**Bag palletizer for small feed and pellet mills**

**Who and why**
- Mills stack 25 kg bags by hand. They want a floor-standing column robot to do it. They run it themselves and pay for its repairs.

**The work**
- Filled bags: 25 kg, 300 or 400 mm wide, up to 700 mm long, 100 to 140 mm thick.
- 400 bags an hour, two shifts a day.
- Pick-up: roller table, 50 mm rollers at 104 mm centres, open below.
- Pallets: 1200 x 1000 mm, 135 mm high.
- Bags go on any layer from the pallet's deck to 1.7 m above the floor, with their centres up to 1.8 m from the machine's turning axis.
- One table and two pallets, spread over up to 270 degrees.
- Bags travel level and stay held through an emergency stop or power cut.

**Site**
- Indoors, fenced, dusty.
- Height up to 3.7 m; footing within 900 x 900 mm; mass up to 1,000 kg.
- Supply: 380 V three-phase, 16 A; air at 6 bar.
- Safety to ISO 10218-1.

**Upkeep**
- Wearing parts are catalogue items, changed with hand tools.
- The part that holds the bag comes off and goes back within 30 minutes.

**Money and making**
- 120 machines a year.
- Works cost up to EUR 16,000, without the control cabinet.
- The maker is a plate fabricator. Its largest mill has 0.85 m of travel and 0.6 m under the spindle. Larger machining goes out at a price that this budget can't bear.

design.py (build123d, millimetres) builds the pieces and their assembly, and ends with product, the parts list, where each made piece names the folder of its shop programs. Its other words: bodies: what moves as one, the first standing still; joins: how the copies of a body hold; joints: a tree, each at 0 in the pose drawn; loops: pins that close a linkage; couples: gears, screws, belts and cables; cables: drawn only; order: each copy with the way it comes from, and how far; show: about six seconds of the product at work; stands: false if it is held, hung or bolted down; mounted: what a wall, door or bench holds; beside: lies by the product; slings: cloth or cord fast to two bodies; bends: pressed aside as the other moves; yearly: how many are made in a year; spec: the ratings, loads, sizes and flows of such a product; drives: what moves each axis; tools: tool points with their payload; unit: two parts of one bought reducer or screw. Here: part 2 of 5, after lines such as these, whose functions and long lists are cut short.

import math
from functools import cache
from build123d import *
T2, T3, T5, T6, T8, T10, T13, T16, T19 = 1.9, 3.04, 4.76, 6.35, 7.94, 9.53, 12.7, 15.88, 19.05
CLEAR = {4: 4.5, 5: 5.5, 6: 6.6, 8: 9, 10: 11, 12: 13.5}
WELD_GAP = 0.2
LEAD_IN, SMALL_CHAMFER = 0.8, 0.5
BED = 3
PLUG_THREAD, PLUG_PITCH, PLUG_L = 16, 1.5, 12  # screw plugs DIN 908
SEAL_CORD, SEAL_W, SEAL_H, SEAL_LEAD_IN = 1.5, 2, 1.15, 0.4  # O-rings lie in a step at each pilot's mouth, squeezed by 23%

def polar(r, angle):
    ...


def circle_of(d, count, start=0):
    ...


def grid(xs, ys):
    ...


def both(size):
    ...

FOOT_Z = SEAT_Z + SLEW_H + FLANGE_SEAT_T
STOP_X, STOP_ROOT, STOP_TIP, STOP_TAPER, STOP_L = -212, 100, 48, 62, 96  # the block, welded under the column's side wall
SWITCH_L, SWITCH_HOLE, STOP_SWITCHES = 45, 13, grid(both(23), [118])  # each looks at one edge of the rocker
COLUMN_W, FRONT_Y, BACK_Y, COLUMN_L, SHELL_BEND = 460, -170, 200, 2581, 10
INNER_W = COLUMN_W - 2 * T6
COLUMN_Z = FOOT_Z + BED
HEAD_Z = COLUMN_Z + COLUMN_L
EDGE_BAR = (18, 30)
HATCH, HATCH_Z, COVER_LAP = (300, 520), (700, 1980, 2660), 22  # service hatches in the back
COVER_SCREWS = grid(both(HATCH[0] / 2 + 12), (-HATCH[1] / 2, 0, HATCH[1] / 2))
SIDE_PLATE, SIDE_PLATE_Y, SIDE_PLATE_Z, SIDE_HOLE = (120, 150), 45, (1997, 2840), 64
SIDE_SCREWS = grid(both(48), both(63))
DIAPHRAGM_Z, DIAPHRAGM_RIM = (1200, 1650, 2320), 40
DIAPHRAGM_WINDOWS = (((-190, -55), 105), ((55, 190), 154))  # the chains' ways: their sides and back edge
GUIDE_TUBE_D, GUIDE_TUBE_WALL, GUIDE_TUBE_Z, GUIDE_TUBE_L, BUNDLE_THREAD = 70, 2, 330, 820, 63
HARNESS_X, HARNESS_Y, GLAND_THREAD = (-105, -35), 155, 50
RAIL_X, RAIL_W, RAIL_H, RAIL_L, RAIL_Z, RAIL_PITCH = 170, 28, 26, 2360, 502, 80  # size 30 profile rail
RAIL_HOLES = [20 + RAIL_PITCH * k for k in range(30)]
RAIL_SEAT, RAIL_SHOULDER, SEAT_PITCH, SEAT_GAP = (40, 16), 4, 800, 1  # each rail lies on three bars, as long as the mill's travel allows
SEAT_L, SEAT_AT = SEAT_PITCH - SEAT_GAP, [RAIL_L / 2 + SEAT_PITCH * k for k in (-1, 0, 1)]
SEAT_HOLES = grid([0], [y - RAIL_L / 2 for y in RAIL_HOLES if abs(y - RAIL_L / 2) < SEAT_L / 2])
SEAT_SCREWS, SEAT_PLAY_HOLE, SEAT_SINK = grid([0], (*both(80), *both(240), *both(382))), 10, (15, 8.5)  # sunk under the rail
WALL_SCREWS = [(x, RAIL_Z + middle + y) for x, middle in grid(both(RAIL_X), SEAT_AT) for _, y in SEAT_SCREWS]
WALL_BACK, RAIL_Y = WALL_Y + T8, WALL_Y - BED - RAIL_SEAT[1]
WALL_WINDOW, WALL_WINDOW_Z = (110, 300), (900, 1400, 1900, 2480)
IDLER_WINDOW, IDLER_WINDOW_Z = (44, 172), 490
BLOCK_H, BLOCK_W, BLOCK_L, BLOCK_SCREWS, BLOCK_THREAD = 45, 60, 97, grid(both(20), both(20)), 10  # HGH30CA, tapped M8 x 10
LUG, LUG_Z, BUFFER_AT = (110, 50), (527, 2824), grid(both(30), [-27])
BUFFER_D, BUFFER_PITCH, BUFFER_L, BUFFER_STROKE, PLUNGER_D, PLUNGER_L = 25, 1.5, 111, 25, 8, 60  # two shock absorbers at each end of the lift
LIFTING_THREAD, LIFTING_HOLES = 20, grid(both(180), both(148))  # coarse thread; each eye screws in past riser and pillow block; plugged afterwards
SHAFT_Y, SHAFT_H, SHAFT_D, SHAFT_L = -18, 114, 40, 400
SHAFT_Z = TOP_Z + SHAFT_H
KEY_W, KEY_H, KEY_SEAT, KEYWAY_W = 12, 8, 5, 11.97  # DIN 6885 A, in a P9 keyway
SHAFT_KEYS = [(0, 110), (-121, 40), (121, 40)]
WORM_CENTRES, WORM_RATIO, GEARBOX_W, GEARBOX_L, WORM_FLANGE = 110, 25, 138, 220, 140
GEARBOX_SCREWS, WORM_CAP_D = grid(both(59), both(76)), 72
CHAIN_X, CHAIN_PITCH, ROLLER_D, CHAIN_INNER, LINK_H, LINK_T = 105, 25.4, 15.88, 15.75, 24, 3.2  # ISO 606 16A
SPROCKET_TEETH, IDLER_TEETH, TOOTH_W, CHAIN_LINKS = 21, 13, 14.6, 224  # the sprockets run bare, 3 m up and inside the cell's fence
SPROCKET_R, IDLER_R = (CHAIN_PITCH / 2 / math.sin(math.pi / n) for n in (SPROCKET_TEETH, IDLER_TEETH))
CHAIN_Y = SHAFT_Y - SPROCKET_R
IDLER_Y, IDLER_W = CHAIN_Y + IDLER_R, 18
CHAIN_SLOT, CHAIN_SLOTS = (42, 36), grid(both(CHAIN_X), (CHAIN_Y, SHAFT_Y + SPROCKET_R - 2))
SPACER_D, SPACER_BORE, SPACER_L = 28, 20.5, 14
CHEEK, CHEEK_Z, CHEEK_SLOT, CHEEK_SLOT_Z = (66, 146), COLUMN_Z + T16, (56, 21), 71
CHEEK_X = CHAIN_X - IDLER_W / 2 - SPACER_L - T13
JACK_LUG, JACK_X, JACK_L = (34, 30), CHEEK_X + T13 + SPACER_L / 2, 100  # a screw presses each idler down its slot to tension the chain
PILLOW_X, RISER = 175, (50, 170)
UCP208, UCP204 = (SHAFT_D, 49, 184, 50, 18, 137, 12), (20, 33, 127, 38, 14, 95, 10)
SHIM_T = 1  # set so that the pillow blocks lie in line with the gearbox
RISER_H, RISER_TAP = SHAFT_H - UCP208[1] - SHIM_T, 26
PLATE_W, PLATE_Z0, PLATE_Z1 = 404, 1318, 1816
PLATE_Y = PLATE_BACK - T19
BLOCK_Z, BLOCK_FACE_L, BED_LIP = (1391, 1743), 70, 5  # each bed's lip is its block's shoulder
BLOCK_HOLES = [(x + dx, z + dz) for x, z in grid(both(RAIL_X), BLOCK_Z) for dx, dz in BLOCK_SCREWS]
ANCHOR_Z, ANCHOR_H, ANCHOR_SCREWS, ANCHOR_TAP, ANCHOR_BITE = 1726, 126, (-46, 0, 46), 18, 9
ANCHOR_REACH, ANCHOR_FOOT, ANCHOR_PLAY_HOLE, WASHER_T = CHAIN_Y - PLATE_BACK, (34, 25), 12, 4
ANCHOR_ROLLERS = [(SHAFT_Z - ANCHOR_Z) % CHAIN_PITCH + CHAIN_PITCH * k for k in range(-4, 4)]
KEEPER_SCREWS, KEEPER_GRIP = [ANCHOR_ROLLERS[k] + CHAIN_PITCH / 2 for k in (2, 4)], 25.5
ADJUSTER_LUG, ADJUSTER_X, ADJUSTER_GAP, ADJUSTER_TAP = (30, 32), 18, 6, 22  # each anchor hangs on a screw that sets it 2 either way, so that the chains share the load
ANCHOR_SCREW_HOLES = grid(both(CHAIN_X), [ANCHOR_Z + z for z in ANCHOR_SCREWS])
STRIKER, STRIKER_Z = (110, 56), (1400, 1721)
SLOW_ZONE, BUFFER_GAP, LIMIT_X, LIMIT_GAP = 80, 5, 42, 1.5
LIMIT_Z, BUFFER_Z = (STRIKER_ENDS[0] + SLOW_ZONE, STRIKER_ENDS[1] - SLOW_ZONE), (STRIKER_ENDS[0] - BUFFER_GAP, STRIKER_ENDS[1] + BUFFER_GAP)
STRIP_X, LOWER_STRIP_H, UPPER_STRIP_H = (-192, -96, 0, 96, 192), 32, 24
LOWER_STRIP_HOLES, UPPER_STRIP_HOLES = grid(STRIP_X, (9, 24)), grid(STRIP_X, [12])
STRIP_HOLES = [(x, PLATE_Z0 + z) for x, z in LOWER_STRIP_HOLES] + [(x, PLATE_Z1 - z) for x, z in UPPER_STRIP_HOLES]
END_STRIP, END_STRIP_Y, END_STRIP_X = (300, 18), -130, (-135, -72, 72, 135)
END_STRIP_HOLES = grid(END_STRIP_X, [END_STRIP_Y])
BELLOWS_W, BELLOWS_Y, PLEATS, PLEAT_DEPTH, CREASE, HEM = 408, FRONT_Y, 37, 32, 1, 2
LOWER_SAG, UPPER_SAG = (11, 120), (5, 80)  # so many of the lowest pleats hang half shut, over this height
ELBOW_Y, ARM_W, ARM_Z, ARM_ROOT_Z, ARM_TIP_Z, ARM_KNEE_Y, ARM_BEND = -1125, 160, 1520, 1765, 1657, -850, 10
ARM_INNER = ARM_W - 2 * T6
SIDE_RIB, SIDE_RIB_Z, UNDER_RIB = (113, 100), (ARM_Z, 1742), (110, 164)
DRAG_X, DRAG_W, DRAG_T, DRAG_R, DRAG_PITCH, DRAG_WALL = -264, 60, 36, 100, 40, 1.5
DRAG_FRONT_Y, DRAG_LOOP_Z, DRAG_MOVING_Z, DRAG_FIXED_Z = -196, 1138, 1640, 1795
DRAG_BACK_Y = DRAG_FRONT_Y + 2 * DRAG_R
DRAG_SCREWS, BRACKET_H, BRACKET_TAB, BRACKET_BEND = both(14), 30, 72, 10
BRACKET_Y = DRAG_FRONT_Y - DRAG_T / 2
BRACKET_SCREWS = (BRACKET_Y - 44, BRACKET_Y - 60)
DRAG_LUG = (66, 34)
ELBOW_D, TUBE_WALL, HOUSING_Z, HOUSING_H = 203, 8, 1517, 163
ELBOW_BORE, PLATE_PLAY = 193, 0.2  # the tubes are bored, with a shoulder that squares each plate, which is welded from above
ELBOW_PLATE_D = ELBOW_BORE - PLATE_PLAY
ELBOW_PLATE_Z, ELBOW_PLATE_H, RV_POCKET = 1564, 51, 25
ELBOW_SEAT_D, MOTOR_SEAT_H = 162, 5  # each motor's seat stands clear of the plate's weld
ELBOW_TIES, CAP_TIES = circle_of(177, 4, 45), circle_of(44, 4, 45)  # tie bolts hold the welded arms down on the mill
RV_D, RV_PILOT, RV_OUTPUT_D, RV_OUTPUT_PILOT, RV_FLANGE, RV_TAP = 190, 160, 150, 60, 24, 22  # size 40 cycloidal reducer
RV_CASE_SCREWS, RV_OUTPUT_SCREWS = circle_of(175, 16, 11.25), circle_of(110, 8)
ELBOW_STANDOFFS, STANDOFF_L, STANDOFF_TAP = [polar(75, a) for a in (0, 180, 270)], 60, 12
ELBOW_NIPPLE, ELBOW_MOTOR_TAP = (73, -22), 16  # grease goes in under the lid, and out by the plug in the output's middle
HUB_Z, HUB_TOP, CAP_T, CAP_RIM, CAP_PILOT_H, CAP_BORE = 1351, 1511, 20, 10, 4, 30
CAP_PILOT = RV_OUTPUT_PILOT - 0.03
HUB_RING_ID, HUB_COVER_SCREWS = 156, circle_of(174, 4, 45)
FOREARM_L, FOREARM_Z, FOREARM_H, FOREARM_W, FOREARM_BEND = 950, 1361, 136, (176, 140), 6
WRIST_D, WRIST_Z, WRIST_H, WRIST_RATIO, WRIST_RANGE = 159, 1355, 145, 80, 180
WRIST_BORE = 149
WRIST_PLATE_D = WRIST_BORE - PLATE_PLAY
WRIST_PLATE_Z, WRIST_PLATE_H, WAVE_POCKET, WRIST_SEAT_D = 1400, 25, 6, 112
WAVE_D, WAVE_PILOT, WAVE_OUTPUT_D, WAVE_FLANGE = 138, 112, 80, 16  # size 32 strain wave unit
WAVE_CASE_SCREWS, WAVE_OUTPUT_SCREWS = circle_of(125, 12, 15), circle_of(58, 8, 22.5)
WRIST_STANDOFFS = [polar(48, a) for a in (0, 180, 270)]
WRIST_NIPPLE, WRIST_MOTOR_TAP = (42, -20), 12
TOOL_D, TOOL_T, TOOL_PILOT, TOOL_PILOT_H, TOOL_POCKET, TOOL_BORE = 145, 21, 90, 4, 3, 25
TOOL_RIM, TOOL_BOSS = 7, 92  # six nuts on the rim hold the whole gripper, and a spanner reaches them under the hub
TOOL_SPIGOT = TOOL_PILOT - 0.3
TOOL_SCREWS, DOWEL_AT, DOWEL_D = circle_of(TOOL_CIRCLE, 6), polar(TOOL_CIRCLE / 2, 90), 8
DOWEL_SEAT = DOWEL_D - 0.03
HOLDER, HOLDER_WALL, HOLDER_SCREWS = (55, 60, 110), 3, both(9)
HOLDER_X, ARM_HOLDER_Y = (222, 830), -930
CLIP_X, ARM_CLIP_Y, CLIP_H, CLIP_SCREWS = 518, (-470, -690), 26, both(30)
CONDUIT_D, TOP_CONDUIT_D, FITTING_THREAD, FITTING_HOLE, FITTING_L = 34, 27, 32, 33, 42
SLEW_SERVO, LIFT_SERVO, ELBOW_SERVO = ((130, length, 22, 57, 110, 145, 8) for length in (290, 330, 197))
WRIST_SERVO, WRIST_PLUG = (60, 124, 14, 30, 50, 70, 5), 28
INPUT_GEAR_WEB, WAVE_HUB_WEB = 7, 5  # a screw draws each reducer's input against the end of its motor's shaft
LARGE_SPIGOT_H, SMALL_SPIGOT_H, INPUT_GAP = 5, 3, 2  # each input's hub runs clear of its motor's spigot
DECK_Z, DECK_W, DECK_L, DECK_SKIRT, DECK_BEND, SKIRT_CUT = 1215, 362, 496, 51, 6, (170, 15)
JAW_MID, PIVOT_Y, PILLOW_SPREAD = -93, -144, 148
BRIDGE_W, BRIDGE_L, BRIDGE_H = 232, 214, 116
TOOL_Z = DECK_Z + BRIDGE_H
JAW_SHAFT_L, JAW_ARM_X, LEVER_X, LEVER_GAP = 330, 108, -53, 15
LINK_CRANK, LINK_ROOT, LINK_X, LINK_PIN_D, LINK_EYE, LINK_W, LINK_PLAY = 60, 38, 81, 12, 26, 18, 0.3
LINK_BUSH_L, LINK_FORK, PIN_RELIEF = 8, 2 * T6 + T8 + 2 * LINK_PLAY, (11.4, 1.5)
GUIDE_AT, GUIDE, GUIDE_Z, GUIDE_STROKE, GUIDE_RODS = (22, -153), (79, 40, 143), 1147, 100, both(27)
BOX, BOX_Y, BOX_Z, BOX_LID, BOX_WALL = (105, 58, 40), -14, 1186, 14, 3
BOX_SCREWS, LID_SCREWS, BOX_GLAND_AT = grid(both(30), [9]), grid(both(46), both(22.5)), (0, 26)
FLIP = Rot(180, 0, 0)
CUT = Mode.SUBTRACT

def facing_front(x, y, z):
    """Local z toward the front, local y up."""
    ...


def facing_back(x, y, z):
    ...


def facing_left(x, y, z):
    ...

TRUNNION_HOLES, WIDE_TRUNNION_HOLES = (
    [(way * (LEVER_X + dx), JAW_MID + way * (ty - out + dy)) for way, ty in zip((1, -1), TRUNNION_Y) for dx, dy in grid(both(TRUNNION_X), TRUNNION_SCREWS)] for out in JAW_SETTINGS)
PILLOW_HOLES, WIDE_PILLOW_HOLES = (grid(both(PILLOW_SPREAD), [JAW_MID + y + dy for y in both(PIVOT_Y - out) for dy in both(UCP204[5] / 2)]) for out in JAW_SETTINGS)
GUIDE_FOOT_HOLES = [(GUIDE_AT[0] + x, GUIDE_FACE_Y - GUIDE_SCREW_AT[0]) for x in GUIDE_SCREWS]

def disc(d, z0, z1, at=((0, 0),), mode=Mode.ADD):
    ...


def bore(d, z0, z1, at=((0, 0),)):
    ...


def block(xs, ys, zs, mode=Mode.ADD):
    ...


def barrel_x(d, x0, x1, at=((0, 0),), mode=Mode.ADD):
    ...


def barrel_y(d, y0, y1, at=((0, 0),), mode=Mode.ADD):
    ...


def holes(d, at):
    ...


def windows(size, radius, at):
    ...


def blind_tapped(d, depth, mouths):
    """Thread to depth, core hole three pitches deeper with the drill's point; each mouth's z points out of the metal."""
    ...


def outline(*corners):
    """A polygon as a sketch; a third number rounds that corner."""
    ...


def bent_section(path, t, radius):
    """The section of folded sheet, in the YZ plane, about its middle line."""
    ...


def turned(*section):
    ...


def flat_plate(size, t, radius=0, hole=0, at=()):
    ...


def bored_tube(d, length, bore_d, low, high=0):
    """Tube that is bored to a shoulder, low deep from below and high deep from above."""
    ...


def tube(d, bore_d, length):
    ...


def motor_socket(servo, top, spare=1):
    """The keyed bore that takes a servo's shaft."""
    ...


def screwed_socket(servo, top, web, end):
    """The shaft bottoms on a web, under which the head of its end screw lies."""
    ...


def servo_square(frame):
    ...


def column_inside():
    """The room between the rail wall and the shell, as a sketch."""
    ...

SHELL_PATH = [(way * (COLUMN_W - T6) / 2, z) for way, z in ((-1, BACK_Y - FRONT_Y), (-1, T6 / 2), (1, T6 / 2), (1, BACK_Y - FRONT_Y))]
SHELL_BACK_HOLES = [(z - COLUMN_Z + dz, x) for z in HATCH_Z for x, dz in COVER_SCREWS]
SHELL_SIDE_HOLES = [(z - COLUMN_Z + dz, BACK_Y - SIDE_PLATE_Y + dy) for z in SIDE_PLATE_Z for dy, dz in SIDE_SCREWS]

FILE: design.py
def make_column_shell():
    with BuildPart() as part:
        extrude(bent_section(SHELL_PATH, T6, SHELL_BEND), COLUMN_L, dir=(1, 0, 0))
        with BuildSketch():
            with Locations(*[(z - COLUMN_Z, 0) for z in HATCH_Z]):
                RectangleRounded(*HATCH[::-1], 30)
        extrude(amount=T6, mode=CUT)
        bore(5, 0, T6, SHELL_BACK_HOLES)
        barrel_y(SIDE_HOLE, INNER_W / 2, COLUMN_W / 2, [(z - COLUMN_Z, BACK_Y - SIDE_PLATE_Y) for z in SIDE_PLATE_Z], CUT)
        barrel_y(5, INNER_W / 2, COLUMN_W / 2, SHELL_SIDE_HOLES, CUT)
    return part.part


def make_edge_bar():
    return flat_plate(EDGE_BAR, COLUMN_L)


WALL_HOLES = [(x, z - COLUMN_Z) for x, z in WALL_SCREWS]


def make_rail_wall():
    with BuildPart() as part:
        with BuildSketch():
            Rectangle(INNER_W - 2 * WELD_GAP, COLUMN_L, align=(Align.CENTER, Align.MIN))
            windows(WALL_WINDOW, 40, [(0, z - COLUMN_Z) for z in WALL_WINDOW_Z])
            windows(IDLER_WINDOW, 6, grid(both(CHAIN_X), [IDLER_WINDOW_Z - COLUMN_Z]))
            holes(SWITCH_HOLE, [(LIMIT_X, z - COLUMN_Z) for z in LIMIT_Z])
            holes(8, WALL_HOLES)
        extrude(amount=T8)
    return part.part


def make_diaphragm():
    front = WALL_BACK + DIAPHRAGM_RIM
    with BuildPart() as part:
        with BuildSketch():
            add(column_inside())
            for (left, right), back in DIAPHRAGM_WINDOWS:
                windows((right - left, back - front), 25, [((left + right) / 2, (front + back) / 2)])
            holes(BUNDLE_THREAD + 1, [(0, 0)])
            holes(GLAND_THREAD + 1, grid(HARNESS_X, [HARNESS_Y]))
        extrude(amount=T6)
    return part.part


def make_harness_gland(size=GLAND_THREAD):  # its rubber insert, which grips each cable, is left off
    t = size / 2
    with BuildPart() as part:
        turned((t - 5, -15), (t, -15), (t, 0), (t + 5, 0), (t + 5, 5), (t + 3, 6), (t + 3, 24), (t - 1, 30), (t - 5, 30))
    return part.part


def make_rail_seat():  # milled loose; all six are screwed to one ground setting frame, and bedded on the welded, stress-relieved column
    with BuildPart() as part:
        block(both(RAIL_SEAT[0] / 2), both(SEAT_L / 2), (0, RAIL_SEAT[1]))
        block((RAIL_W / 2, RAIL_SEAT[0] / 2), both(SEAT_L / 2), (0, RAIL_SEAT[1] + RAIL_SHOULDER))
        bore(8, 0, RAIL_SEAT[1], SEAT_HOLES)
        bore(SEAT_PLAY_HOLE, 0, RAIL_SEAT[1], SEAT_SCREWS)
        bore(SEAT_SINK[0], RAIL_SEAT[1] - SEAT_SINK[1], RAIL_SEAT[1], SEAT_SCREWS)
    return part.part


def make_rail_bed():
    return flat_plate((RAIL_SEAT[0], SEAT_L), BED, 0, SEAT_PLAY_HOLE, SEAT_SCREWS)


GEARBOX_HOLES = [(x, SHAFT_Y + y) for x, y in GEARBOX_SCREWS]


def make_top_plate():
    x, corner = COLUMN_W / 2, SHELL_BEND + T6
    with BuildPart() as part:
        with BuildSketch():
            add(outline((-x, FRONT_Y), (x, FRONT_Y), (x, BACK_Y, corner), (-x, BACK_Y, corner)))
            windows(CHAIN_SLOT, 6, CHAIN_SLOTS)
            holes(10, GEARBOX_HOLES)
            holes(LIFTING_THREAD, LIFTING_HOLES)
            holes(5, END_STRIP_HOLES)
        extrude(amount=T19)
    return part.part


RISER_HOLES = grid([0], both(UCP208[5] / 2))


def make_riser():
    with BuildPart() as part:
        block(both(RISER[0] / 2), both(RISER[1] / 2), (0, RISER_H))
        blind_tapped(12, RISER_TAP, [Pos(x, y, RISER_H) for x, y in RISER_HOLES])
    return part.part


def make_pillow_shim():
    return flat_plate(RISER, SHIM_T, 0, CLEAR[12], RISER_HOLES)


def make_idler_cheek():
    with BuildPart() as part:
        with BuildSketch():
            add(outline((0, 0), (CHEEK[0], 0), (*CHEEK, 20), (0, CHEEK[1])))
            with Locations((IDLER_Y - WALL_BACK, CHEEK_SLOT_Z)):
                SlotOverall(*CHEEK_SLOT, rotation=90, mode=CUT)
        extrude(amount=T13)
    return part.part


JACK_HOLE = (JACK_X - CHEEK_X - JACK_LUG[0] / 2, 0)


def make_jack_lug():
    return flat_plate(JACK_LUG, T13, 0, 10, [JACK_HOLE])


def make_idler_spacer():
    r, b, c = SPACER_D / 2, SPACER_BORE / 2, SMALL_CHAMFER
    with BuildPart() as part:
        turned((b, 0), (r, 0), (r, SPACER_L - c), (r - c, SPACER_L), (b, SPACER_L))
    return part.part


def make_buffer_lug():
    with BuildPart() as part:
        with BuildSketch():
            add(outline((-LUG[0] / 2, 0), (-LUG[0] / 2, -LUG[1], 12), (LUG[0] / 2, -LUG[1], 12), (LUG[0] / 2, 0)))
            holes(BUFFER_D, BUFFER_AT)
        extrude(amount=T13)
    return part.part


def make_service_cover():
    return flat_plate([size + 2 * COVER_LAP for size in HATCH], T2, 12, CLEAR[5], COVER_SCREWS)


def make_side_plate():
    with BuildPart() as part:
        add(flat_plate(SIDE_PLATE, T3, 8, CLEAR[5], SIDE_SCREWS))
        bore(FITTING_HOLE, 0, T3)
    return part.part


DRAG_LUG_HOLES = [(DRAG_X + COLUMN_W / 2 + DRAG_LUG[0] / 2 + x, 0) for x in DRAG_SCREWS]


def make_drag_chain_lug():
    return flat_plate(DRAG_LUG, T8, 0, CLEAR[5], DRAG_LUG_HOLES)


def rail_section(play):
    half = [(RAIL_W / 2, 0), (RAIL_W / 2, 8), (RAIL_W / 2 - 4, 12), (RAIL_W / 2 - 4, 16), (RAIL_W / 2, 20), (RAIL_W / 2, RAIL_H + play)]
    return Plane.XZ * outline(*[(x + play, z) for x, z in half], *[(-x - play, z) for x, z in half[::-1]])


def make_rail():
    with BuildPart() as part:
        extrude(rail_section(0), RAIL_L, dir=(0, 1, 0))
        bore(CLEAR[8], 0, RAIL_H, grid([0], RAIL_HOLES))
        bore(14, RAIL_H - 12, RAIL_H, grid([0], RAIL_HOLES))
    return part.part


def make_rail_block():
    with BuildPart() as part:
        block(both(BLOCK_W / 2), both(BLOCK_FACE_L / 2), (6, BLOCK_H))
        block(both(BLOCK_W / 2 - 1), both(BLOCK_L / 2), (6, BLOCK_H - 2))
        extrude(rail_section(0.04), BLOCK_L, dir=(0, 1, 0), both=True, mode=CUT)
        bore(8, BLOCK_H - BLOCK_THREAD, BLOCK_H, BLOCK_SCREWS)
    return part.part


def make_block_bed():  # cast on the waxed block, while a jig holds the elbow's axis parallel to the rails
    half = BLOCK_W / 2
    with BuildPart() as part:
        block((-half - BED_LIP, half), both(BLOCK_FACE_L / 2), (0, BED))
        block((-half - BED_LIP, -half), both(BLOCK_FACE_L / 2), (-BED_LIP, 0))
        bore(CLEAR[8], 0, BED, BLOCK_SCREWS)
    return part.part


def make_buffer():
    """The plunger's tip is at z = 0, and the body's end is the stop behind its stroke."""
    with BuildPart() as part:
        disc(BUFFER_D, -BUFFER_STROKE - BUFFER_L, -BUFFER_STROKE)
        bore(PLUNGER_D + 0.05, -BUFFER_STROKE - PLUNGER_L, -BUFFER_STROKE)
    return part.part


def make_buffer_plunger():
    return rod(PLUNGER_D, PLUNGER_L)


def make_stop_block():
    half = [(STOP_ROOT / 2, 0), (STOP_ROOT / 2, -10), (STOP_TIP / 2, -STOP_TAPER), (STOP_TIP / 2, -STOP_L)]
    with BuildPart() as part:
        extrude(outline(*half, *[(-x, y) for x, y in half[::-1]]), T19)
    return part.part


def make_switch():
    with BuildPart() as part:
        turned((0, 0), (6, 0), (6, SWITCH_L), (4, SWITCH_L), (4, SWITCH_L + 6), (0, SWITCH_L + 6))
    return part.part


# Lift drive
def worm_end_face():
    top, half = WORM_CENTRES + 54, GEARBOX_W / 2
    with BuildSketch(mode=Mode.PRIVATE) as sketch:
        add(outline((-half, top, 4), (-half, WORM_CENTRES - 10), (-45, WORM_CENTRES - 28), (45, WORM_CENTRES - 28), (half, WORM_CENTRES - 10), (half, top, 4)))
        with Locations((0, WORM_CENTRES)):
            Circle(53)
    return Plane.XZ * sketch.sketch


def make_gearbox_case():
    half, end, worm = GEARBOX_W / 2, GEARBOX_L / 2, [(0, WORM_CENTRES)]
    frame, _, _, _, spigot, pcd, screw = LIFT_SERVO
    with BuildPart() as part:
        barrel_x(204, -49, 49)
        barrel_x(132, -70, 70)
        block(both(49), both(end - 14), (-SHAFT_H, WORM_CENTRES))
        barrel_y(96, 14 - end, WORM_FLANGE - 15, worm)
        extrude(Pos(0, 14 - end, 0) * worm_end_face(), 10, dir=(0, 1, 0))
        extrude(facing_back(0, WORM_FLANGE - 15, WORM_CENTRES) * servo_square(frame), 15, dir=(0, 1, 0))
        block(both(half), both(end), (-SHAFT_H, 16 - SHAFT_H))
        for way in both(1):
            block(both(half), (way * end, way * (end - 14)), (-SHAFT_H, 58 - SHAFT_H))
        for z in (-34, -8, 18, 42):
            block(both(50), (4 - end, 26 - end), (z, z + 6))  # cooling fins
        block(both(4), (3 - end, 14 - end), (58 - SHAFT_H, 48))
        barrel_x(176, -24, 24, mode=CUT)
        barrel_x(60.06, -70, 70, mode=CUT)
        barrel_y(50, -50, 50, worm, CUT)
        barrel_y(36.06, -end, WORM_FLANGE, worm, CUT)
        barrel_y(spigot + 0.04, WORM_FLANGE - 6, WORM_FLANGE, worm, CUT)
        barrel_y(screw, WORM_FLANGE - 15, WORM_FLANGE, [(x, WORM_CENTRES + z) for x, z in circle_of(pcd, 4, 45)], CUT)
        barrel_y(12, -end, 12 - end, grid(both(54), [28 - SHAFT_H]), CUT)
        barrel_y(22, -end - 3, -end, [(0, 22 - SHAFT_H)])  # oil plug
        extrude(facing_front(0, -end - 3, 22 - SHAFT_H) * outline(*circle_of(9, 6)), 6, dir=(0, 1, 0), mode=CUT)
        bore(CLEAR[10], -SHAFT_H, 16 - SHAFT_H, GEARBOX_SCREWS)
    return part.part


def make_gearbox_end_cover():
    end = GEARBOX_L / 2
    with BuildPart() as part:
        extrude(Pos(0, -end, 0) * worm_end_face(), 14, dir=(0, 1, 0))
        barrel_y(WORM_CAP_D, -end, 8 - end, [(0, WORM_CENTRES)], CUT)
        barrel_y(12, -end, 14 - end, grid(both(55), [WORM_CENTRES + 12]), CUT)
    return part.part


def make_gearbox_cap():
    with BuildPart() as part:
        barrel_y(WORM_CAP_D, 1 - GEARBOX_L / 2, 8 - GEARBOX_L / 2, [(0, WORM_CENTRES)])
    return part.part


def shaft_bore(x0, x1):
    barrel_x(SHAFT_D + 0.03, x0, x1, mode=CUT)
    block((x0, x1), (-SHAFT_D / 2 - KEY_H + KEY_SEAT - 0.3, 0), both(KEY_W / 2 + 0.02), CUT)


def make_worm_wheel():
    with BuildPart() as part:
        barrel_x(172, -20, 20)
        barrel_x(76, -23.95, 23.95)
        barrel_x(60, -76, 76)
        shaft_bore(-76, 76)
    return part.part


def make_worm():
    with BuildPart() as part:
        disc(36, -WORM_FLANGE - 92, -8)
        disc(47.9, -WORM_FLANGE - 49.95, -WORM_FLANGE + 49.95)
        motor_socket(LIFT_SERVO, 0)
    return part.part


def key_face(x, length, width):
    with BuildSketch(mode=Mode.PRIVATE) as sketch:
        with Locations((x, 0)):
            SlotOverall(length, width)
    return sketch.sketch


def make_cross_shaft():
    with BuildPart() as part:
        barrel_x(SHAFT_D, -SHAFT_L / 2, SHAFT_L / 2)
        for x, length in SHAFT_KEYS:
            extrude(Pos(0, 0, SHAFT_D / 2 - KEY_SEAT) * key_face(x, length, KEYWAY_W), KEY_H, mode=CUT)
    return part.part


def make_key(length):
    with BuildPart() as part:
        extrude(key_face(0, length, KEY_W), KEY_H)
    return part.part


def tooth_ring(teeth, pitch_r):
    """A chain wheel's teeth in the YZ plane, with a roller seat toward -y."""
    step, seat, edges = 360 / teeth, ROLLER_D / 2 + 0.1, []

    def near(k, reach, angle):
        (x, y), (dx, dy) = polar(pitch_r, 180 + k * step), polar(reach, 180 + k * step + angle)
        return x + dx, y + dy

    for k in range(teeth):
        tips = [polar(pitch_r + 0.26 * CHAIN_PITCH, 180 + (k + share) * step) for share in (-0.46, 0.46, 0.54)]
        edges += [Edge.make_line(tips[0], near(k, seat, -115)), Edge.make_three_point_arc(*[near(k, seat, a) for a in (-115, 180, 115)])]
        edges += [Edge.make_line(near(k, seat, 115), tips[1]), Edge.make_line(*tips[1:])]
    return Plane.YZ * Face(Wire(edges))


def make_sprocket():
    with BuildPart() as part:
        extrude(tooth_ring(SPROCKET_TEETH, SPROCKET_R), TOOTH_W / 2, both=True)
        barrel_x(70, 0, 38)
        shaft_bore(-TOOTH_W, 38)
        barrel_y(8, 0, 35, [(27, 0)], CUT)
    return part.part


def make_idler():
    with BuildPart() as part:
        extrude(tooth_ring(IDLER_TEETH, IDLER_R), TOOTH_W / 2, both=True)
        barrel_x(30.06, -TOOTH_W, TOOTH_W, mode=CUT)
        barrel_x(38.06, -4.04, 4.04, mode=CUT)
    return part.part


def make_idler_race():
    with BuildPart() as part:
        barrel_x(30, -IDLER_W / 2, IDLER_W / 2)
        barrel_x(38, -4, 4)
        barrel_x(20.04, -IDLER_W / 2, IDLER_W / 2, mode=CUT)
    return part.part


def chain_path(idler_z):
    """The chain's line as a function of length: down the front, round the idler, up the back, over the sprocket."""
    dy, dz = SHAFT_Y - IDLER_Y, SHAFT_Z - idler_z
    leave = math.atan2(dz, dy) - math.acos((IDLER_R - SPROCKET_R) / math.hypot(dy, dz))
    spans = [dz, IDLER_R * (math.pi + leave), dz, SPROCKET_R * (math.pi - leave)]

    def point(s):
        if s < spans[0]:
            return CHAIN_Y, SHAFT_Z - s
        if s < sum(spans[:3]):
            y, z = polar(IDLER_R, 180 + math.degrees(min(s - dz, spans[1]) / IDLER_R))
            dy_run, dz_run = polar(max(s - dz - spans[1], 0), 90 + math.degrees(leave))
            return IDLER_Y + y + dy_run, idler_z + z + dz_run
        y, z = polar(SPROCKET_R, math.degrees(leave + (s - sum(spans[:3])) / SPROCKET_R))
        return SHAFT_Y + y, SHAFT_Z + z

    return point, sum(spans)


@cache
def chain_layout():
    """The idlers' height at which the chain is taut, and the places of its rollers."""
    idler_z = CHEEK_Z + CHEEK_SLOT_Z
    for _ in range(8):
        point, length = chain_path(idler_z)
        s, rollers = 0, []
        for _ in range(CHAIN_LINKS):
            rollers.append(point(s))
            s += CHAIN_PITCH
            for _ in range(3):
                s += CHAIN_PITCH - math.dist(rollers[-1], point(s))
        idler_z -= (s - length) / 2
    return idler_z, rollers


def idler_phase():
    idler_z, rollers = chain_layout()
    y, z = min(rollers, key=lambda p: p[1])
    return math.degrees(math.atan2(z - idler_z, y - IDLER_Y)) - 180


def make_chain():
    rollers = chain_layout()[1]
    links = [Pos((a[0] + b[0]) / 2, (a[1] + b[1]) / 2) * Rot(0, 0, math.degrees(math.atan2(b[1] - a[1], b[0] - a[0]))) for a, b in zip(rollers, rollers[1:] + rollers[:1])]
    inner = CHAIN_INNER / 2
    with BuildSketch() as link:
        SlotCenterToCenter(CHAIN_PITCH, LINK_H)
    with BuildSketch() as outer_link:
        SlotCenterToCenter(CHAIN_PITCH, LINK_H - 3)
    layers = [(link, links[::2], inner), (link, links[::2], -inner - LINK_T), (outer_link, links[1::2], inner + LINK_T), (outer_link, links[1::2], -inner - 2 * LINK_T)]
    solids = [Solid.make_cylinder(ROLLER_D / 2, CHAIN_INNER, Plane((y, z, -inner))) for y, z in rollers]
    for sketch, places, z in layers:
        plate = Solid.extrude(sketch.face(), (0, 0, LINK_T))
        solids += [Pos(0, 0, z) * place * plate for place in places]
    with BuildPart() as part:
        add(solids[0].fuse(*solids[1:], glue=True), clean=False)
    return part.part


def make_pillow_housing(size):
    d, height, length, width, foot, pitch, bolt = size
    with BuildPart() as part:
        with BuildSketch(Plane.XY.offset(-height)):
            RectangleRounded(width, length, width / 3)
        extrude(amount=foot)
        r = height - 1
        side = outline((-r - 2, foot - height), (r + 2, foot - height), (r - 2, 0), (2 - r, 0))
        extrude(Plane.YZ * side, 0.3 * width, both=True)
        barrel_x(2 * r, -0.34 * width, 0.34 * width)
        barrel_x(d + 14.06, -width, width, mode=CUT)
        barrel_x(d + 22.06, -5.04, 5.04, mode=CUT)
        bore(CLEAR[bolt], -height, foot - height, grid([0], both(pitch / 2)))
        disc(7, r - 1, r + 8)  # grease nipple
    return part.part


def pillow_collar(size):
    return 0.34 * size[3] + 4.5


def make_pillow_race(size):
    d, width = size[0], size[3]
    with BuildPart() as part:
        barrel_x(d + 14, -0.34 * width, pillow_collar(size) + 4.5)
        barrel_x(d + 22, -5, 5)
        barrel_x(d + 0.03, -width, width, mode=CUT)
        barrel_y(6, 0, d, [(pillow_collar(size), 0)], CUT)
    return part.part


# Carriage and inner arm
def make_carriage_plate():
    with BuildPart() as part:
        with BuildSketch():
            with Locations((0, (PLATE_Z0 + PLATE_Z1) / 2)):
                Rectangle(PLATE_W, PLATE_Z1 - PLATE_Z0)
            holes(CLEAR[8], BLOCK_HOLES)
            holes(ANCHOR_PLAY_HOLE, ANCHOR_SCREW_HOLES)
            holes(5, STRIP_HOLES)
        extrude(amount=T19)
    return part.part


def make_striker():
    return flat_plate(STRIKER, T13)


FLAG_L = STRIKER_Z[1] - STRIKER_Z[0] - T13


def make_switch_flag():
    return flat_plate((STRIKER[1], FLAG_L), T16)


ANCHOR_DEPTH, ANCHOR_BOTTOM = ANCHOR_REACH + ANCHOR_BITE, -ANCHOR_H / 2 - ANCHOR_FOOT[1]
KEEPER_HEAD, KEEPER_SINK = ANCHOR_DEPTH - KEEPER_GRIP, 9

def make_chain_anchor():
    """A comb round four rollers, which the keeper closes behind them; x runs back from the carriage plate."""
    seat, top = ROLLER_D / 2 + 0.15, ANCHOR_H / 2
    with BuildPart() as part:
        with BuildSketch():
            add(outline((0, ANCHOR_BOTTOM), (ANCHOR_FOOT[0], ANCHOR_BOTTOM), (ANCHOR_FOOT[0], -top, 3), (ANCHOR_DEPTH, -top), (ANCHOR_DEPTH, top), (0, top)))
            with Locations(*grid([ANCHOR_REACH + 10], ANCHOR_ROLLERS)):
                SlotCenterToCenter(20, 2 * seat, mode=CUT)
        extrude(amount=T13)
        blind_tapped(8, ANCHOR_TAP, [facing_left(0, z, T13 / 2) for z in ANCHOR_SCREWS])
        blind_tapped(8, ADJUSTER_TAP, [facing_front(ADJUSTER_X, ANCHOR_BOTTOM, T13 / 2)])
        barrel_x(CLEAR[5], 0, ANCHOR_DEPTH, grid(KEEPER_SCREWS, [T13 / 2]), CUT)
        barrel_x(KEEPER_SINK, 0, KEEPER_HEAD, grid(KEEPER_SCREWS, [T13 / 2]), CUT)
    return part.part


def make_chain_keeper():
    return flat_plate((T13, ANCHOR_H - 16), T5, 2, 5, grid([0], KEEPER_SCREWS))


ADJUSTER_HOLE = (0, ADJUSTER_X - ADJUSTER_LUG[1] / 2)


def make_adjuster_lug():
    return flat_plate(ADJUSTER_LUG, T13, 0, CLEAR[8], [ADJUSTER_HOLE])


def make_lower_strip():
    return flat_plate((PLATE_W, LOWER_STRIP_H), T3, 2, CLEAR[5], [(x, z - LOWER_STRIP_H / 2) for x, z in LOWER_STRIP_HOLES])


def make_upper_strip():
    return flat_plate((PLATE_W, UPPER_STRIP_H), T3, 2, CLEAR[5], grid(STRIP_X, [0]))


def make_end_strip():
    return flat_plate(END_STRIP, T3, 2, CLEAR[5], grid(END_STRIP_X, [0]))


def make_bellows(upper):
    """Open pleats above, and sagging ones at the bottom; the stiffeners inside the pleats are left off"""
    z0, z1, (sagging, sag) = (PLATE_Z1 + 4, HEAD_Z - HEM, UPPER_SAG) if upper else (FOOT_Z + HEM, PLATE_Z0 - 4, LOWER_SAG)
    knee, legs = z0 + sag, 2 * (PLEATS - sagging)
    levels = [z0 + sag * k / (2 * sagging) for k in range(2 * sagging)] + [knee + (z1 - knee) * k / legs for k in range(legs + 1)]
    front = [(BELLOWS_Y + PLEAT_DEPTH * (k % 2), z, CREASE) for k, z in enumerate(levels)]
    tab_y = PLATE_Y - HEM
    if upper:
        front = [(tab_y, PLATE_Z1 - UPPER_STRIP_H, HEM), (tab_y, PLATE_Z1 + 1, HEM)] + front
    else:
        front += [(tab_y, PLATE_Z0 - 1, HEM), (tab_y, PLATE_Z0 + LOWER_STRIP_H, HEM)]
    end = (HEAD_Z - HEM, HEAD_Z) if upper else (FOOT_Z, FOOT_Z + HEM)
    with BuildPart() as part:
        extrude(Plane.YZ * outline(*[(y, z) for y, z, _ in front], *[(y + thick, z) for y, z, thick in front[::-1]]), BELLOWS_W / 2, both=True)
        block(both(BELLOWS_W / 2), (BELLOWS_Y, BELLOWS_Y + PLEAT_DEPTH), end)
        block(both(END_STRIP[0] / 2), (BELLOWS_Y, END_STRIP_Y + END_STRIP[1] / 2), end)
        bore(CLEAR[5], *end, END_STRIP_HOLES)
        if upper:
            bore(LIFTING_THREAD + 4, *end, LIFTING_HOLES[::2])  # for the front eyes' shanks
        barrel_y(CLEAR[5], tab_y, PLATE_Y, [(x, z) for x, z in STRIP_HOLES if (z > ARM_Z) == upper], CUT)
    return part.part


ARM_END_Y = ELBOW_Y + math.sqrt((ELBOW_D / 2) ** 2 - (ARM_INNER / 2) ** 2) + WELD_GAP
ARM_SIDE_HOLES = grid(BRACKET_SCREWS, [DRAG_MOVING_Z])
ARM_TOP_PATH = [(ARM_END_Y, ARM_TIP_Z - T6 / 2), (ARM_KNEE_Y, ARM_TIP_Z - T6 / 2), (PLATE_Y - 0.6, ARM_ROOT_Z - T6 / 2)]
ARM_TOP_HOLES = grid(HOLDER_SCREWS, [ARM_HOLDER_Y])
ARM_SLOPE = math.atan2(ARM_ROOT_Z - ARM_TIP_Z, ARM_TOP_PATH[2][0] - ARM_KNEE_Y)
ARM_CLIPS = [Pos(0, y, ARM_TOP_PATH[1][1] + (y - ARM_KNEE_Y) * math.tan(ARM_SLOPE)) * Rot(math.degrees(ARM_SLOPE), 0, 0) * Pos(0, 0, T6 / 2) * Rot(0, 0, -90) for y in ARM_CLIP_Y]


def make_arm_side():
    with BuildPart() as part:
        with BuildSketch():
            add(outline((PLATE_Y, ARM_Z), (PLATE_Y, ARM_ROOT_Z), (ARM_KNEE_Y, ARM_TIP_Z), (ARM_END_Y, ARM_TIP_Z), (ARM_END_Y, ARM_Z)))
            holes(6, ARM_SIDE_HOLES)
        extrude(amount=T6)
    return part.part


def make_arm_top():
    with BuildPart() as part:
        extrude(bent_section(ARM_TOP_PATH, T6, ARM_BEND), ARM_INNER / 2, both=True)
        bore(ELBOW_D + 2 * WELD_GAP, ARM_Z, ARM_ROOT_Z, [(0, ELBOW_Y)])
        bore(5, ARM_Z, ARM_ROOT_Z, ARM_TOP_HOLES)
        with Locations(*ARM_CLIPS):
            bore(5, -T6 - 1, 1, grid([0], CLIP_SCREWS))
    return part.part


def make_arm_bottom():
    with BuildPart() as part:
        block(both(ARM_INNER / 2), (ARM_END_Y, PLATE_Y), (0, T6))
        bore(ELBOW_D + 2 * WELD_GAP, 0, T6, [(0, ELBOW_Y)])
        bore(12, 0, T6, [(0, ARM_KNEE_Y)])  # vent
    return part.part


def rib(size):
    with BuildPart() as part:
        extrude(outline((0, 0), (size[0], 0), (size[0], 12), (12, size[1]), (0, size[1])), T10)
    return part.part


def make_side_rib():
    return rib(SIDE_RIB)


def make_under_rib():
    return rib(UNDER_RIB)


# The bracket's height lies along x, its long leg along y.
BRACKET_L = -ARM_W / 2 - DRAG_X + DRAG_W / 2
BRACKET_PATH = [(BRACKET_L, T8 / 2), (T8 / 2, T8 / 2), (T8 / 2, BRACKET_TAB)]
BRACKET_HOLES = grid([0], [BRACKET_L - DRAG_W / 2 + y for y in DRAG_SCREWS])


def make_drag_chain_bracket():
    with BuildPart() as part:
        extrude(bent_section(BRACKET_PATH, T8, BRACKET_BEND), BRACKET_H / 2, both=True)
        bore(CLEAR[5], 0, T8, BRACKET_HOLES)
        barrel_y(CLEAR[6], 0, T8, grid([0], [BRACKET_Y - y for y in BRACKET_SCREWS]), CUT)
    return part.part


def make_drag_chain():
    """It hangs in the YZ plane, from the moving end at the front to the fixed end at the back."""
    mid, down, bend = DRAG_FRONT_Y + DRAG_R, DRAG_MOVING_Z - DRAG_LOOP_Z, math.pi * DRAG_R

    def station(s):
        if s < down:
            return Pos(DRAG_FRONT_Y, DRAG_MOVING_Z - s) * Rot(0, 0, 180)
        turn = math.degrees(min(s - down, bend) / DRAG_R)
        return Pos(mid, DRAG_LOOP_Z + max(s - down - bend, 0)) * Rot(0, 0, 180 + turn) * Pos(DRAG_R, 0)

    length = down + bend + DRAG_FIXED_Z - DRAG_LOOP_Z
    count, half = round(length / DRAG_PITCH), DRAG_T / 2
    stations = [station(length * k / count) for k in range(count + 1)]
    pivots = [station(length * (k + 0.5) / count) for k in range(count)]
    with BuildSketch(Plane.YZ) as cheek:
        with Locations(*stations):
            RectangleRounded(DRAG_T, DRAG_PITCH - 6, 5)
        with Locations(*pivots):
            Circle(half - 5)
            Circle(4, mode=CUT)
    with BuildSketch(Plane.YZ) as bars:
        with Locations(*[place * Pos(x, 0) for place in stations for x in both(half - DRAG_WALL / 2)]):
            Rectangle(DRAG_WALL, 20)
    with BuildSketch(Plane.YZ) as rims:
        with Locations(*stations):
            RectangleRounded(DRAG_T, DRAG_PITCH - 6, 5)
            RectangleRounded(DRAG_T - 2 * DRAG_WALL, DRAG_PITCH - 6 - 2 * DRAG_WALL, 5 - DRAG_WALL, mode=CUT)
        with Locations(*pivots):
            Circle(half - 5, mode=CUT)
    with BuildPart() as part:
        extrude(bars.sketch, DRAG_W / 2 - DRAG_WALL, both=True)
        for way in both(1):
            inner_face = Pos(way * (DRAG_W / 2 - DRAG_WALL), 0, 0)
            extrude(inner_face * cheek.sketch, DRAG_WALL, dir=(way, 0, 0))
            extrude(inner_face * rims.sketch, 4, dir=(-way, 0, 0))
        barrel_y(CLEAR[5], BRACKET_Y, BRACKET_Y + DRAG_WALL, grid(DRAG_SCREWS, [DRAG_MOVING_Z]), CUT)
        barrel_y(CLEAR[5], DRAG_BACK_Y + half - DRAG_WALL, DRAG_BACK_Y + half, grid(DRAG_SCREWS, [DRAG_FIXED_Z]), CUT)
    return part.part


# Elbow
HOUSING_SEAT = ELBOW_PLATE_Z + ELBOW_PLATE_H - MOTOR_SEAT_H - HOUSING_Z


def make_elbow_housing():
    return bored_tube(ELBOW_D, HOUSING_H, ELBOW_BORE, HOUSING_SEAT)


def seal_step(d):
    """A pilot's mouth as (radius, depth): the O-ring's step, and the lead-in."""
    return [(d / 2 + SEAL_W, 0), (d / 2 + SEAL_W, SEAL_H), (d / 2 + SEAL_LEAD_IN, SEAL_H), (d / 2, SEAL_H + SEAL_LEAD_IN)]


def motor_plate_section(d, height, pocket_d, pocket, spigot, seat_d):
    r, c, rim = d / 2, LEAD_IN, height - MOTOR_SEAT_H
    return [(r - c, 0), (r, c), (r, rim - c), (r - c, rim), (seat_d / 2, rim), (seat_d / 2, height), *[(x, height - depth) for x, depth in seal_step(spigot)],
            (spigot / 2, pocket), (pocket_d / 2, pocket), *seal_step(pocket_d)[::-1]]


def servo_screws(servo):
    return circle_of(servo[5], 4, 45)


def make_elbow_motor_plate():
    with BuildPart() as part:
        turned(*motor_plate_section(ELBOW_PLATE_D, ELBOW_PLATE_H, RV_PILOT, RV_POCKET, ELBOW_SERVO[4], ELBOW_SEAT_D))
        blind_tapped(8, RV_TAP, [Pos(x, y) * FLIP for x, y in RV_CASE_SCREWS])
        bore(CLEAR[6], 0, ELBOW_PLATE_H, ELBOW_TIES)
        bore(6, RV_POCKET, ELBOW_PLATE_H, [ELBOW_NIPPLE])
        blind_tapped(8, ELBOW_MOTOR_TAP, [Pos(x, y, ELBOW_PLATE_H) for x, y in servo_screws(ELBOW_SERVO)])
        blind_tapped(5, STANDOFF_TAP, [Pos(x, y, ELBOW_PLATE_H) for x, y in ELBOW_STANDOFFS])
    return part.part


def make_elbow_reducer_case():
    low = HOUSING_Z + 2 - ELBOW_PLATE_Z
    with BuildPart() as part:
        disc(RV_PILOT - 0.03, low, RV_POCKET - 2)
        disc(RV_D, -RV_FLANGE, 0)
        bore(RV_OUTPUT_D + 0.06, low, RV_POCKET)
        bore(RV_OUTPUT_D + 10.06, -19.04, -4.96)
        bore(CLEAR[8], -RV_FLANGE, 0, RV_CASE_SCREWS)
    return part.part


RV_DRAIN = HUB_TOP - ELBOW_PLATE_Z + CAP_PILOT_H + 1


def make_elbow_reducer_output():
    low = HUB_TOP - ELBOW_PLATE_Z
    with BuildPart() as part:
        disc(RV_OUTPUT_D, low, RV_POCKET - 4)
        disc(RV_OUTPUT_D + 10, -19, -5)
        bore(RV_OUTPUT_PILOT, low, RV_DRAIN)
        bore(40.06, -22, RV_POCKET)
        bore(PLUG_THREAD, low, 0)
        bore(12, low, low + 24, RV_OUTPUT_SCREWS)
    return part.part


def make_elbow_input_gear():
    with BuildPart() as part:
        disc(40, -20, ELBOW_PLATE_H - LARGE_SPIGOT_H - INPUT_GAP)
        screwed_socket(ELBOW_SERVO, ELBOW_PLATE_H, INPUT_GEAR_WEB, -20)
    return part.part


def lid(d, frame, notch, screws):
    with BuildPart() as part:
        with BuildSketch():
            Circle(d / 2)
            add(servo_square(frame + 2), mode=CUT)
            with Locations((0, frame / 2)):
                RectangleRounded(28, 2 * notch, 3, mode=CUT)
            holes(CLEAR[5], screws)
        extrude(amount=T2)
    return part.part


def make_elbow_lid():
    return lid(ELBOW_D - 2 * TUBE_WALL - 3, ELBOW_SERVO[0], 17, ELBOW_STANDOFFS)


def make_wrist_lid():
    return lid(WRIST_D - 2 * TUBE_WALL - 3, WRIST_SERVO[0], WRIST_PLUG + 3, WRIST_STANDOFFS)


def make_standoff():
    with BuildPart() as part:
        with BuildSketch():
            RegularPolygon(4, 6, major_radius=False)
        extrude(amount=STANDOFF_L)
        disc(5, -8, 0)
        bore(5, STANDOFF_L - 12, STANDOFF_L)
    return part.part


# Forearm
HUB_TUBE_L, HUB_SEATS = HUB_TOP - CAP_RIM - HUB_Z, (T2 + T6, CAP_T - CAP_RIM + 1)


def make_elbow_hub():
    return bored_tube(ELBOW_D, HUB_TUBE_L, ELBOW_BORE, *HUB_SEATS)


def make_hub_cap():
    r, s, p, b, c = ELBOW_D / 2, ELBOW_PLATE_D / 2, CAP_PILOT / 2, CAP_BORE / 2, LEAD_IN
    top = CAP_T + CAP_PILOT_H
    with BuildPart() as part:
        turned((b, 0), (s - c, 0), (s, c), (s, CAP_T - CAP_RIM), (r, CAP_T - CAP_RIM), (r, CAP_T - c), (r - c, CAP_T), (p, CAP_T), (p, top - c), (p - c, top), (b, top))
        bore(CLEAR[12], 0, CAP_T, RV_OUTPUT_SCREWS)
        bore(CLEAR[6], 0, top, CAP_TIES)
    return part.part


def make_hub_ring():
    with BuildPart() as part:
        add(tube(ELBOW_BORE - 2 * WELD_GAP, HUB_RING_ID, T6))
        bore(5, 0, T6, HUB_COVER_SCREWS)
    return part.part


def make_hub_cover():
    with BuildPart() as part:
        disc(ELBOW_BORE - 1.4, 0, T2)
        bore(CLEAR[5], 0, T2, HUB_COVER_SCREWS)
    return part.part


# A forearm half lies with its web's outer face on y = 0; its flanges reach to the seam on the arm's middle line.
FOREARM_TAPER = math.degrees(math.asin((FOREARM_W[0] - FOREARM_W[1]) / 2 / FOREARM_L))
FOREARM_HUBS = [(0, FOREARM_W[0] / 2), (FOREARM_L * math.cos(math.radians(FOREARM_TAPER)), FOREARM_W[1] / 2)]
FOREARM_PATH = [(y, way * (FOREARM_H - T5) / 2) for y, way in ((FOREARM_W[0] / 2, -1), (T5 / 2, -1), (T5 / 2, 1), (FOREARM_W[0] / 2, 1))]
FOREARM_HOLES = [(spot.X, spot.Y + FOREARM_W[0] / 2) for spot in (Vector(x, y).rotate(Axis.Z, -FOREARM_TAPER) for x, y in (*grid(HOLDER_X, HOLDER_SCREWS[:1]), (CLIP_X, CLIP_SCREWS[0])))]


def make_forearm_half():
    fold, flat = T5 + FOREARM_BEND, FOREARM_H / 2 - T5 - FOREARM_BEND
    radii = [d / 2 + WELD_GAP for d in (ELBOW_D, WRIST_D)]

    def ends(y):
        return [x + way * math.sqrt(r**2 - (hub_y - y) ** 2) for (x, hub_y), r, way in zip(FOREARM_HUBS, radii, (1, -1))]

    with BuildSketch(mode=Mode.PRIVATE) as plan:
        add(outline((ends(fold)[0], 0), (ends(fold)[1], 0), (ends(fold)[1], fold), *FOREARM_HUBS[::-1], (ends(fold)[0], fold)))
        for hub, r in zip(FOREARM_HUBS, radii):
            holes(2 * r, [hub])
    with BuildPart() as part:
        extrude(bent_section(FOREARM_PATH, T5, FOREARM_BEND), FOREARM_L, dir=(1, 0, 0))
        extrude(plan.sketch, FOREARM_H, both=True, mode=Mode.INTERSECT)
        block(ends(T5), (0, T5), both(flat))
        bore(5, -FOREARM_H, FOREARM_H, FOREARM_HOLES)
    return part.part


WRIST_SEAT = WRIST_PLATE_Z + WRIST_PLATE_H - MOTOR_SEAT_H - WRIST_Z


def make_wrist_hub():
    return bored_tube(WRIST_D, WRIST_H, WRIST_BORE, WRIST_SEAT)


def make_wrist_motor_plate():
    with BuildPart() as part:
        turned(*motor_plate_section(WRIST_PLATE_D, WRIST_PLATE_H, WAVE_PILOT, WAVE_POCKET, WRIST_SERVO[4], WRIST_SEAT_D))
        bore(6, 0, WRIST_PLATE_H, WAVE_CASE_SCREWS)
        bore(6, WAVE_POCKET, WRIST_PLATE_H, [WRIST_NIPPLE])
        blind_tapped(5, WRIST_MOTOR_TAP, [Pos(x, y, WRIST_PLATE_H) for x, y in servo_screws(WRIST_SERVO) + WRIST_STANDOFFS])
    return part.part


WAVE_FACE = TOOL_Z + TOOL_T - TOOL_POCKET - WRIST_PLATE_Z


def make_wrist_reducer_case():
    with BuildPart() as part:
        disc(WAVE_PILOT - 0.03, -44, WAVE_POCKET - 1)
        disc(WAVE_D, -WAVE_FLANGE, 0)
        bore(84.06, -44, WAVE_POCKET)
        bore(98.06, -39.04, -26.96)
        bore(CLEAR[6], -WAVE_FLANGE, 0, WAVE_CASE_SCREWS)
    return part.part


def make_flexspline():
    with BuildPart() as part:
        disc(WAVE_OUTPUT_D - 0.03, WAVE_FACE, -44)
        disc(84, -44, 3)
        disc(98, -39, -27)
        bore(81.06, -22, 3)
        bore(PLUG_THREAD, WAVE_FACE, 0)
        bore(8, WAVE_FACE, WAVE_FACE + 18, WAVE_OUTPUT_SCREWS)
    return part.part


def make_wave_generator():
    with BuildPart() as part:
        disc(81, -12, 2)
        disc(26, -19, WRIST_PLATE_H - SMALL_SPIGOT_H - INPUT_GAP)
        screwed_socket(WRIST_SERVO, WRIST_PLATE_H, WAVE_HUB_WEB, -19)
    return part.part


def make_tool_flange():
    r, p, w, b, c = TOOL_D / 2, TOOL_SPIGOT / 2, WAVE_OUTPUT_D / 2, TOOL_BORE / 2, LEAD_IN
    floor, low = TOOL_T - TOOL_POCKET, -TOOL_PILOT_H
    with BuildPart() as part:
        turned((b, low), (p - c, low), (p, low + c), (p, 0), (r - c, 0), (r, c), (r, TOOL_RIM - c), (r - c, TOOL_RIM), (TOOL_BOSS / 2, TOOL_RIM), (TOOL_BOSS / 2, TOOL_T - c), (TOOL_BOSS / 2 - c, TOOL_T),
               (w + c, TOOL_T), (w, TOOL_T - c), (w, floor), (b, floor))
        bore(CLEAR[8], low, TOOL_T, WAVE_OUTPUT_SCREWS)
        bore(CLEAR[8], 0, TOOL_RIM, TOOL_SCREWS)
        bore(DOWEL_SEAT, 0, TOOL_RIM, [DOWEL_AT])
    return part.part


def make_conduit_holder():
    length, width, height = HOLDER
    with BuildPart() as part:
        with BuildSketch(Plane.YZ):
            with Locations((0, height / 2)):
                RectangleRounded(width, height, 2 * HOLDER_WALL)
                RectangleRounded(width - 2 * HOLDER_WALL, height - 2 * HOLDER_WALL, HOLDER_WALL, mode=CUT)
        extrude(amount=length / 2, both=True)
        bore(FITTING_HOLE, height - HOLDER_WALL, height)
        bore(CLEAR[5], 0, HOLDER_WALL, grid([0], HOLDER_SCREWS))
    return part.part


def make_conduit_fitting(conduit=CONDUIT_D):  # its claws and the cables' sealing insert are left off
    t, r = FITTING_THREAD / 2, conduit / 2
    with BuildPart() as part:
        turned((13, -12), (t, -12), (t, 0), (r + 5, 0), (r + 5, 7), (r + 3.5, 8), (r + 3.5, 30), (r + 5, 31), (r + 5, FITTING_L - 2), (r + 3.5, FITTING_L), (r + 0.4, FITTING_L), (r + 0.4, 12), (13, 12))
    return part.part


def make_conduit_clip():
    r, foot = CONDUIT_D / 2 + 3.5, CLIP_SCREWS[1] + 8
    with BuildPart() as part:
        section = outline((-foot, 0), (foot, 0), (foot, 3), (r, 3), (r, CLIP_H + r, r - 1), (-r, CLIP_H + r, r - 1), (-r, 3), (-foot, 3))
        extrude(Plane.YZ * section, 8, both=True)
        barrel_x(CONDUIT_D + 1, -8, 8, [(0, CLIP_H)], CUT)
        bore(CLEAR[5], 0, 3, grid([0], CLIP_SCREWS))
    return part.part


# Gripper: the deck's and the bridge's folds run along x, which is the gripper's y.
DECK_PATH = [(way * (DECK_W - T5) / 2, z) for way, z in ((-1, -DECK_SKIRT), (-1, -T5 / 2), (1, -T5 / 2), (1, -DECK_SKIRT))]
BRIDGE_PATH = [(way * (BRIDGE_W - T5) / 2, z) for way, z in ((-1, 0), (-1, BRIDGE_H - T5 / 2), (1, BRIDGE_H - T5 / 2), (1, 0))]
FOLDED = Rot(0, 0, 90)


def across(points):
    return [(y, -x) for x, y in points]


SKIRT_HOLES = [(BOX_Y + y, BOX_Z + z - DECK_Z) for y, z in BOX_SCREWS]
# Width, length and middle of the ways for the near lever, the far lever, the far crank and the link
DECK_WINDOWS = (((36, 184), (LEVER_X, -178)), ((36, 152), (-LEVER_X, 194)), ((73, 124), (71.5, 142)), ((16, 60), (LINK_X + LINK_FORK / 2, 74)))


def make_deck():
    start = JAW_MID - DECK_L / 2
    with BuildPart() as part:
        extrude(Pos(start, 0, 0) * bent_section(DECK_PATH, T5, DECK_BEND), DECK_L, dir=(1, 0, 0))
        half, rise = SKIRT_CUT[0] / 2, SKIRT_CUT[1] - DECK_SKIRT
        relief = outline((JAW_MID - half - 10, -DECK_SKIRT), (JAW_MID + half + 10, -DECK_SKIRT), (JAW_MID + half, rise), (JAW_MID - half, rise))
        extrude(Plane.XZ * relief, DECK_W, both=True, mode=CUT)
        with BuildSketch():
            for size, (x, y) in DECK_WINDOWS:
                with Locations(*across([(x, JAW_MID + y)])):
                    RectangleRounded(*size[::-1], 6)
            with Locations(*across([GUIDE_AT])):
                RectangleRounded(GUIDE[1] + 1, GUIDE[0] + 1, 0.5)
        extrude(amount=-T5, mode=CUT)
        bore(20, -T5, 0, across(TOOL_SCREWS))  # for the driver
        bore(CLEAR[10], -T5, 0, across(PILLOW_HOLES + WIDE_PILLOW_HOLES))
        bore(CLEAR[6], -T5, 0, across(TRUNNION_HOLES + WIDE_TRUNNION_HOLES))
        bore(5, -T5, 0, across(GUIDE_FOOT_HOLES))
        barrel_y(4, -DECK_W / 2, T5 - DECK_W / 2, SKIRT_HOLES, CUT)
    return part.part
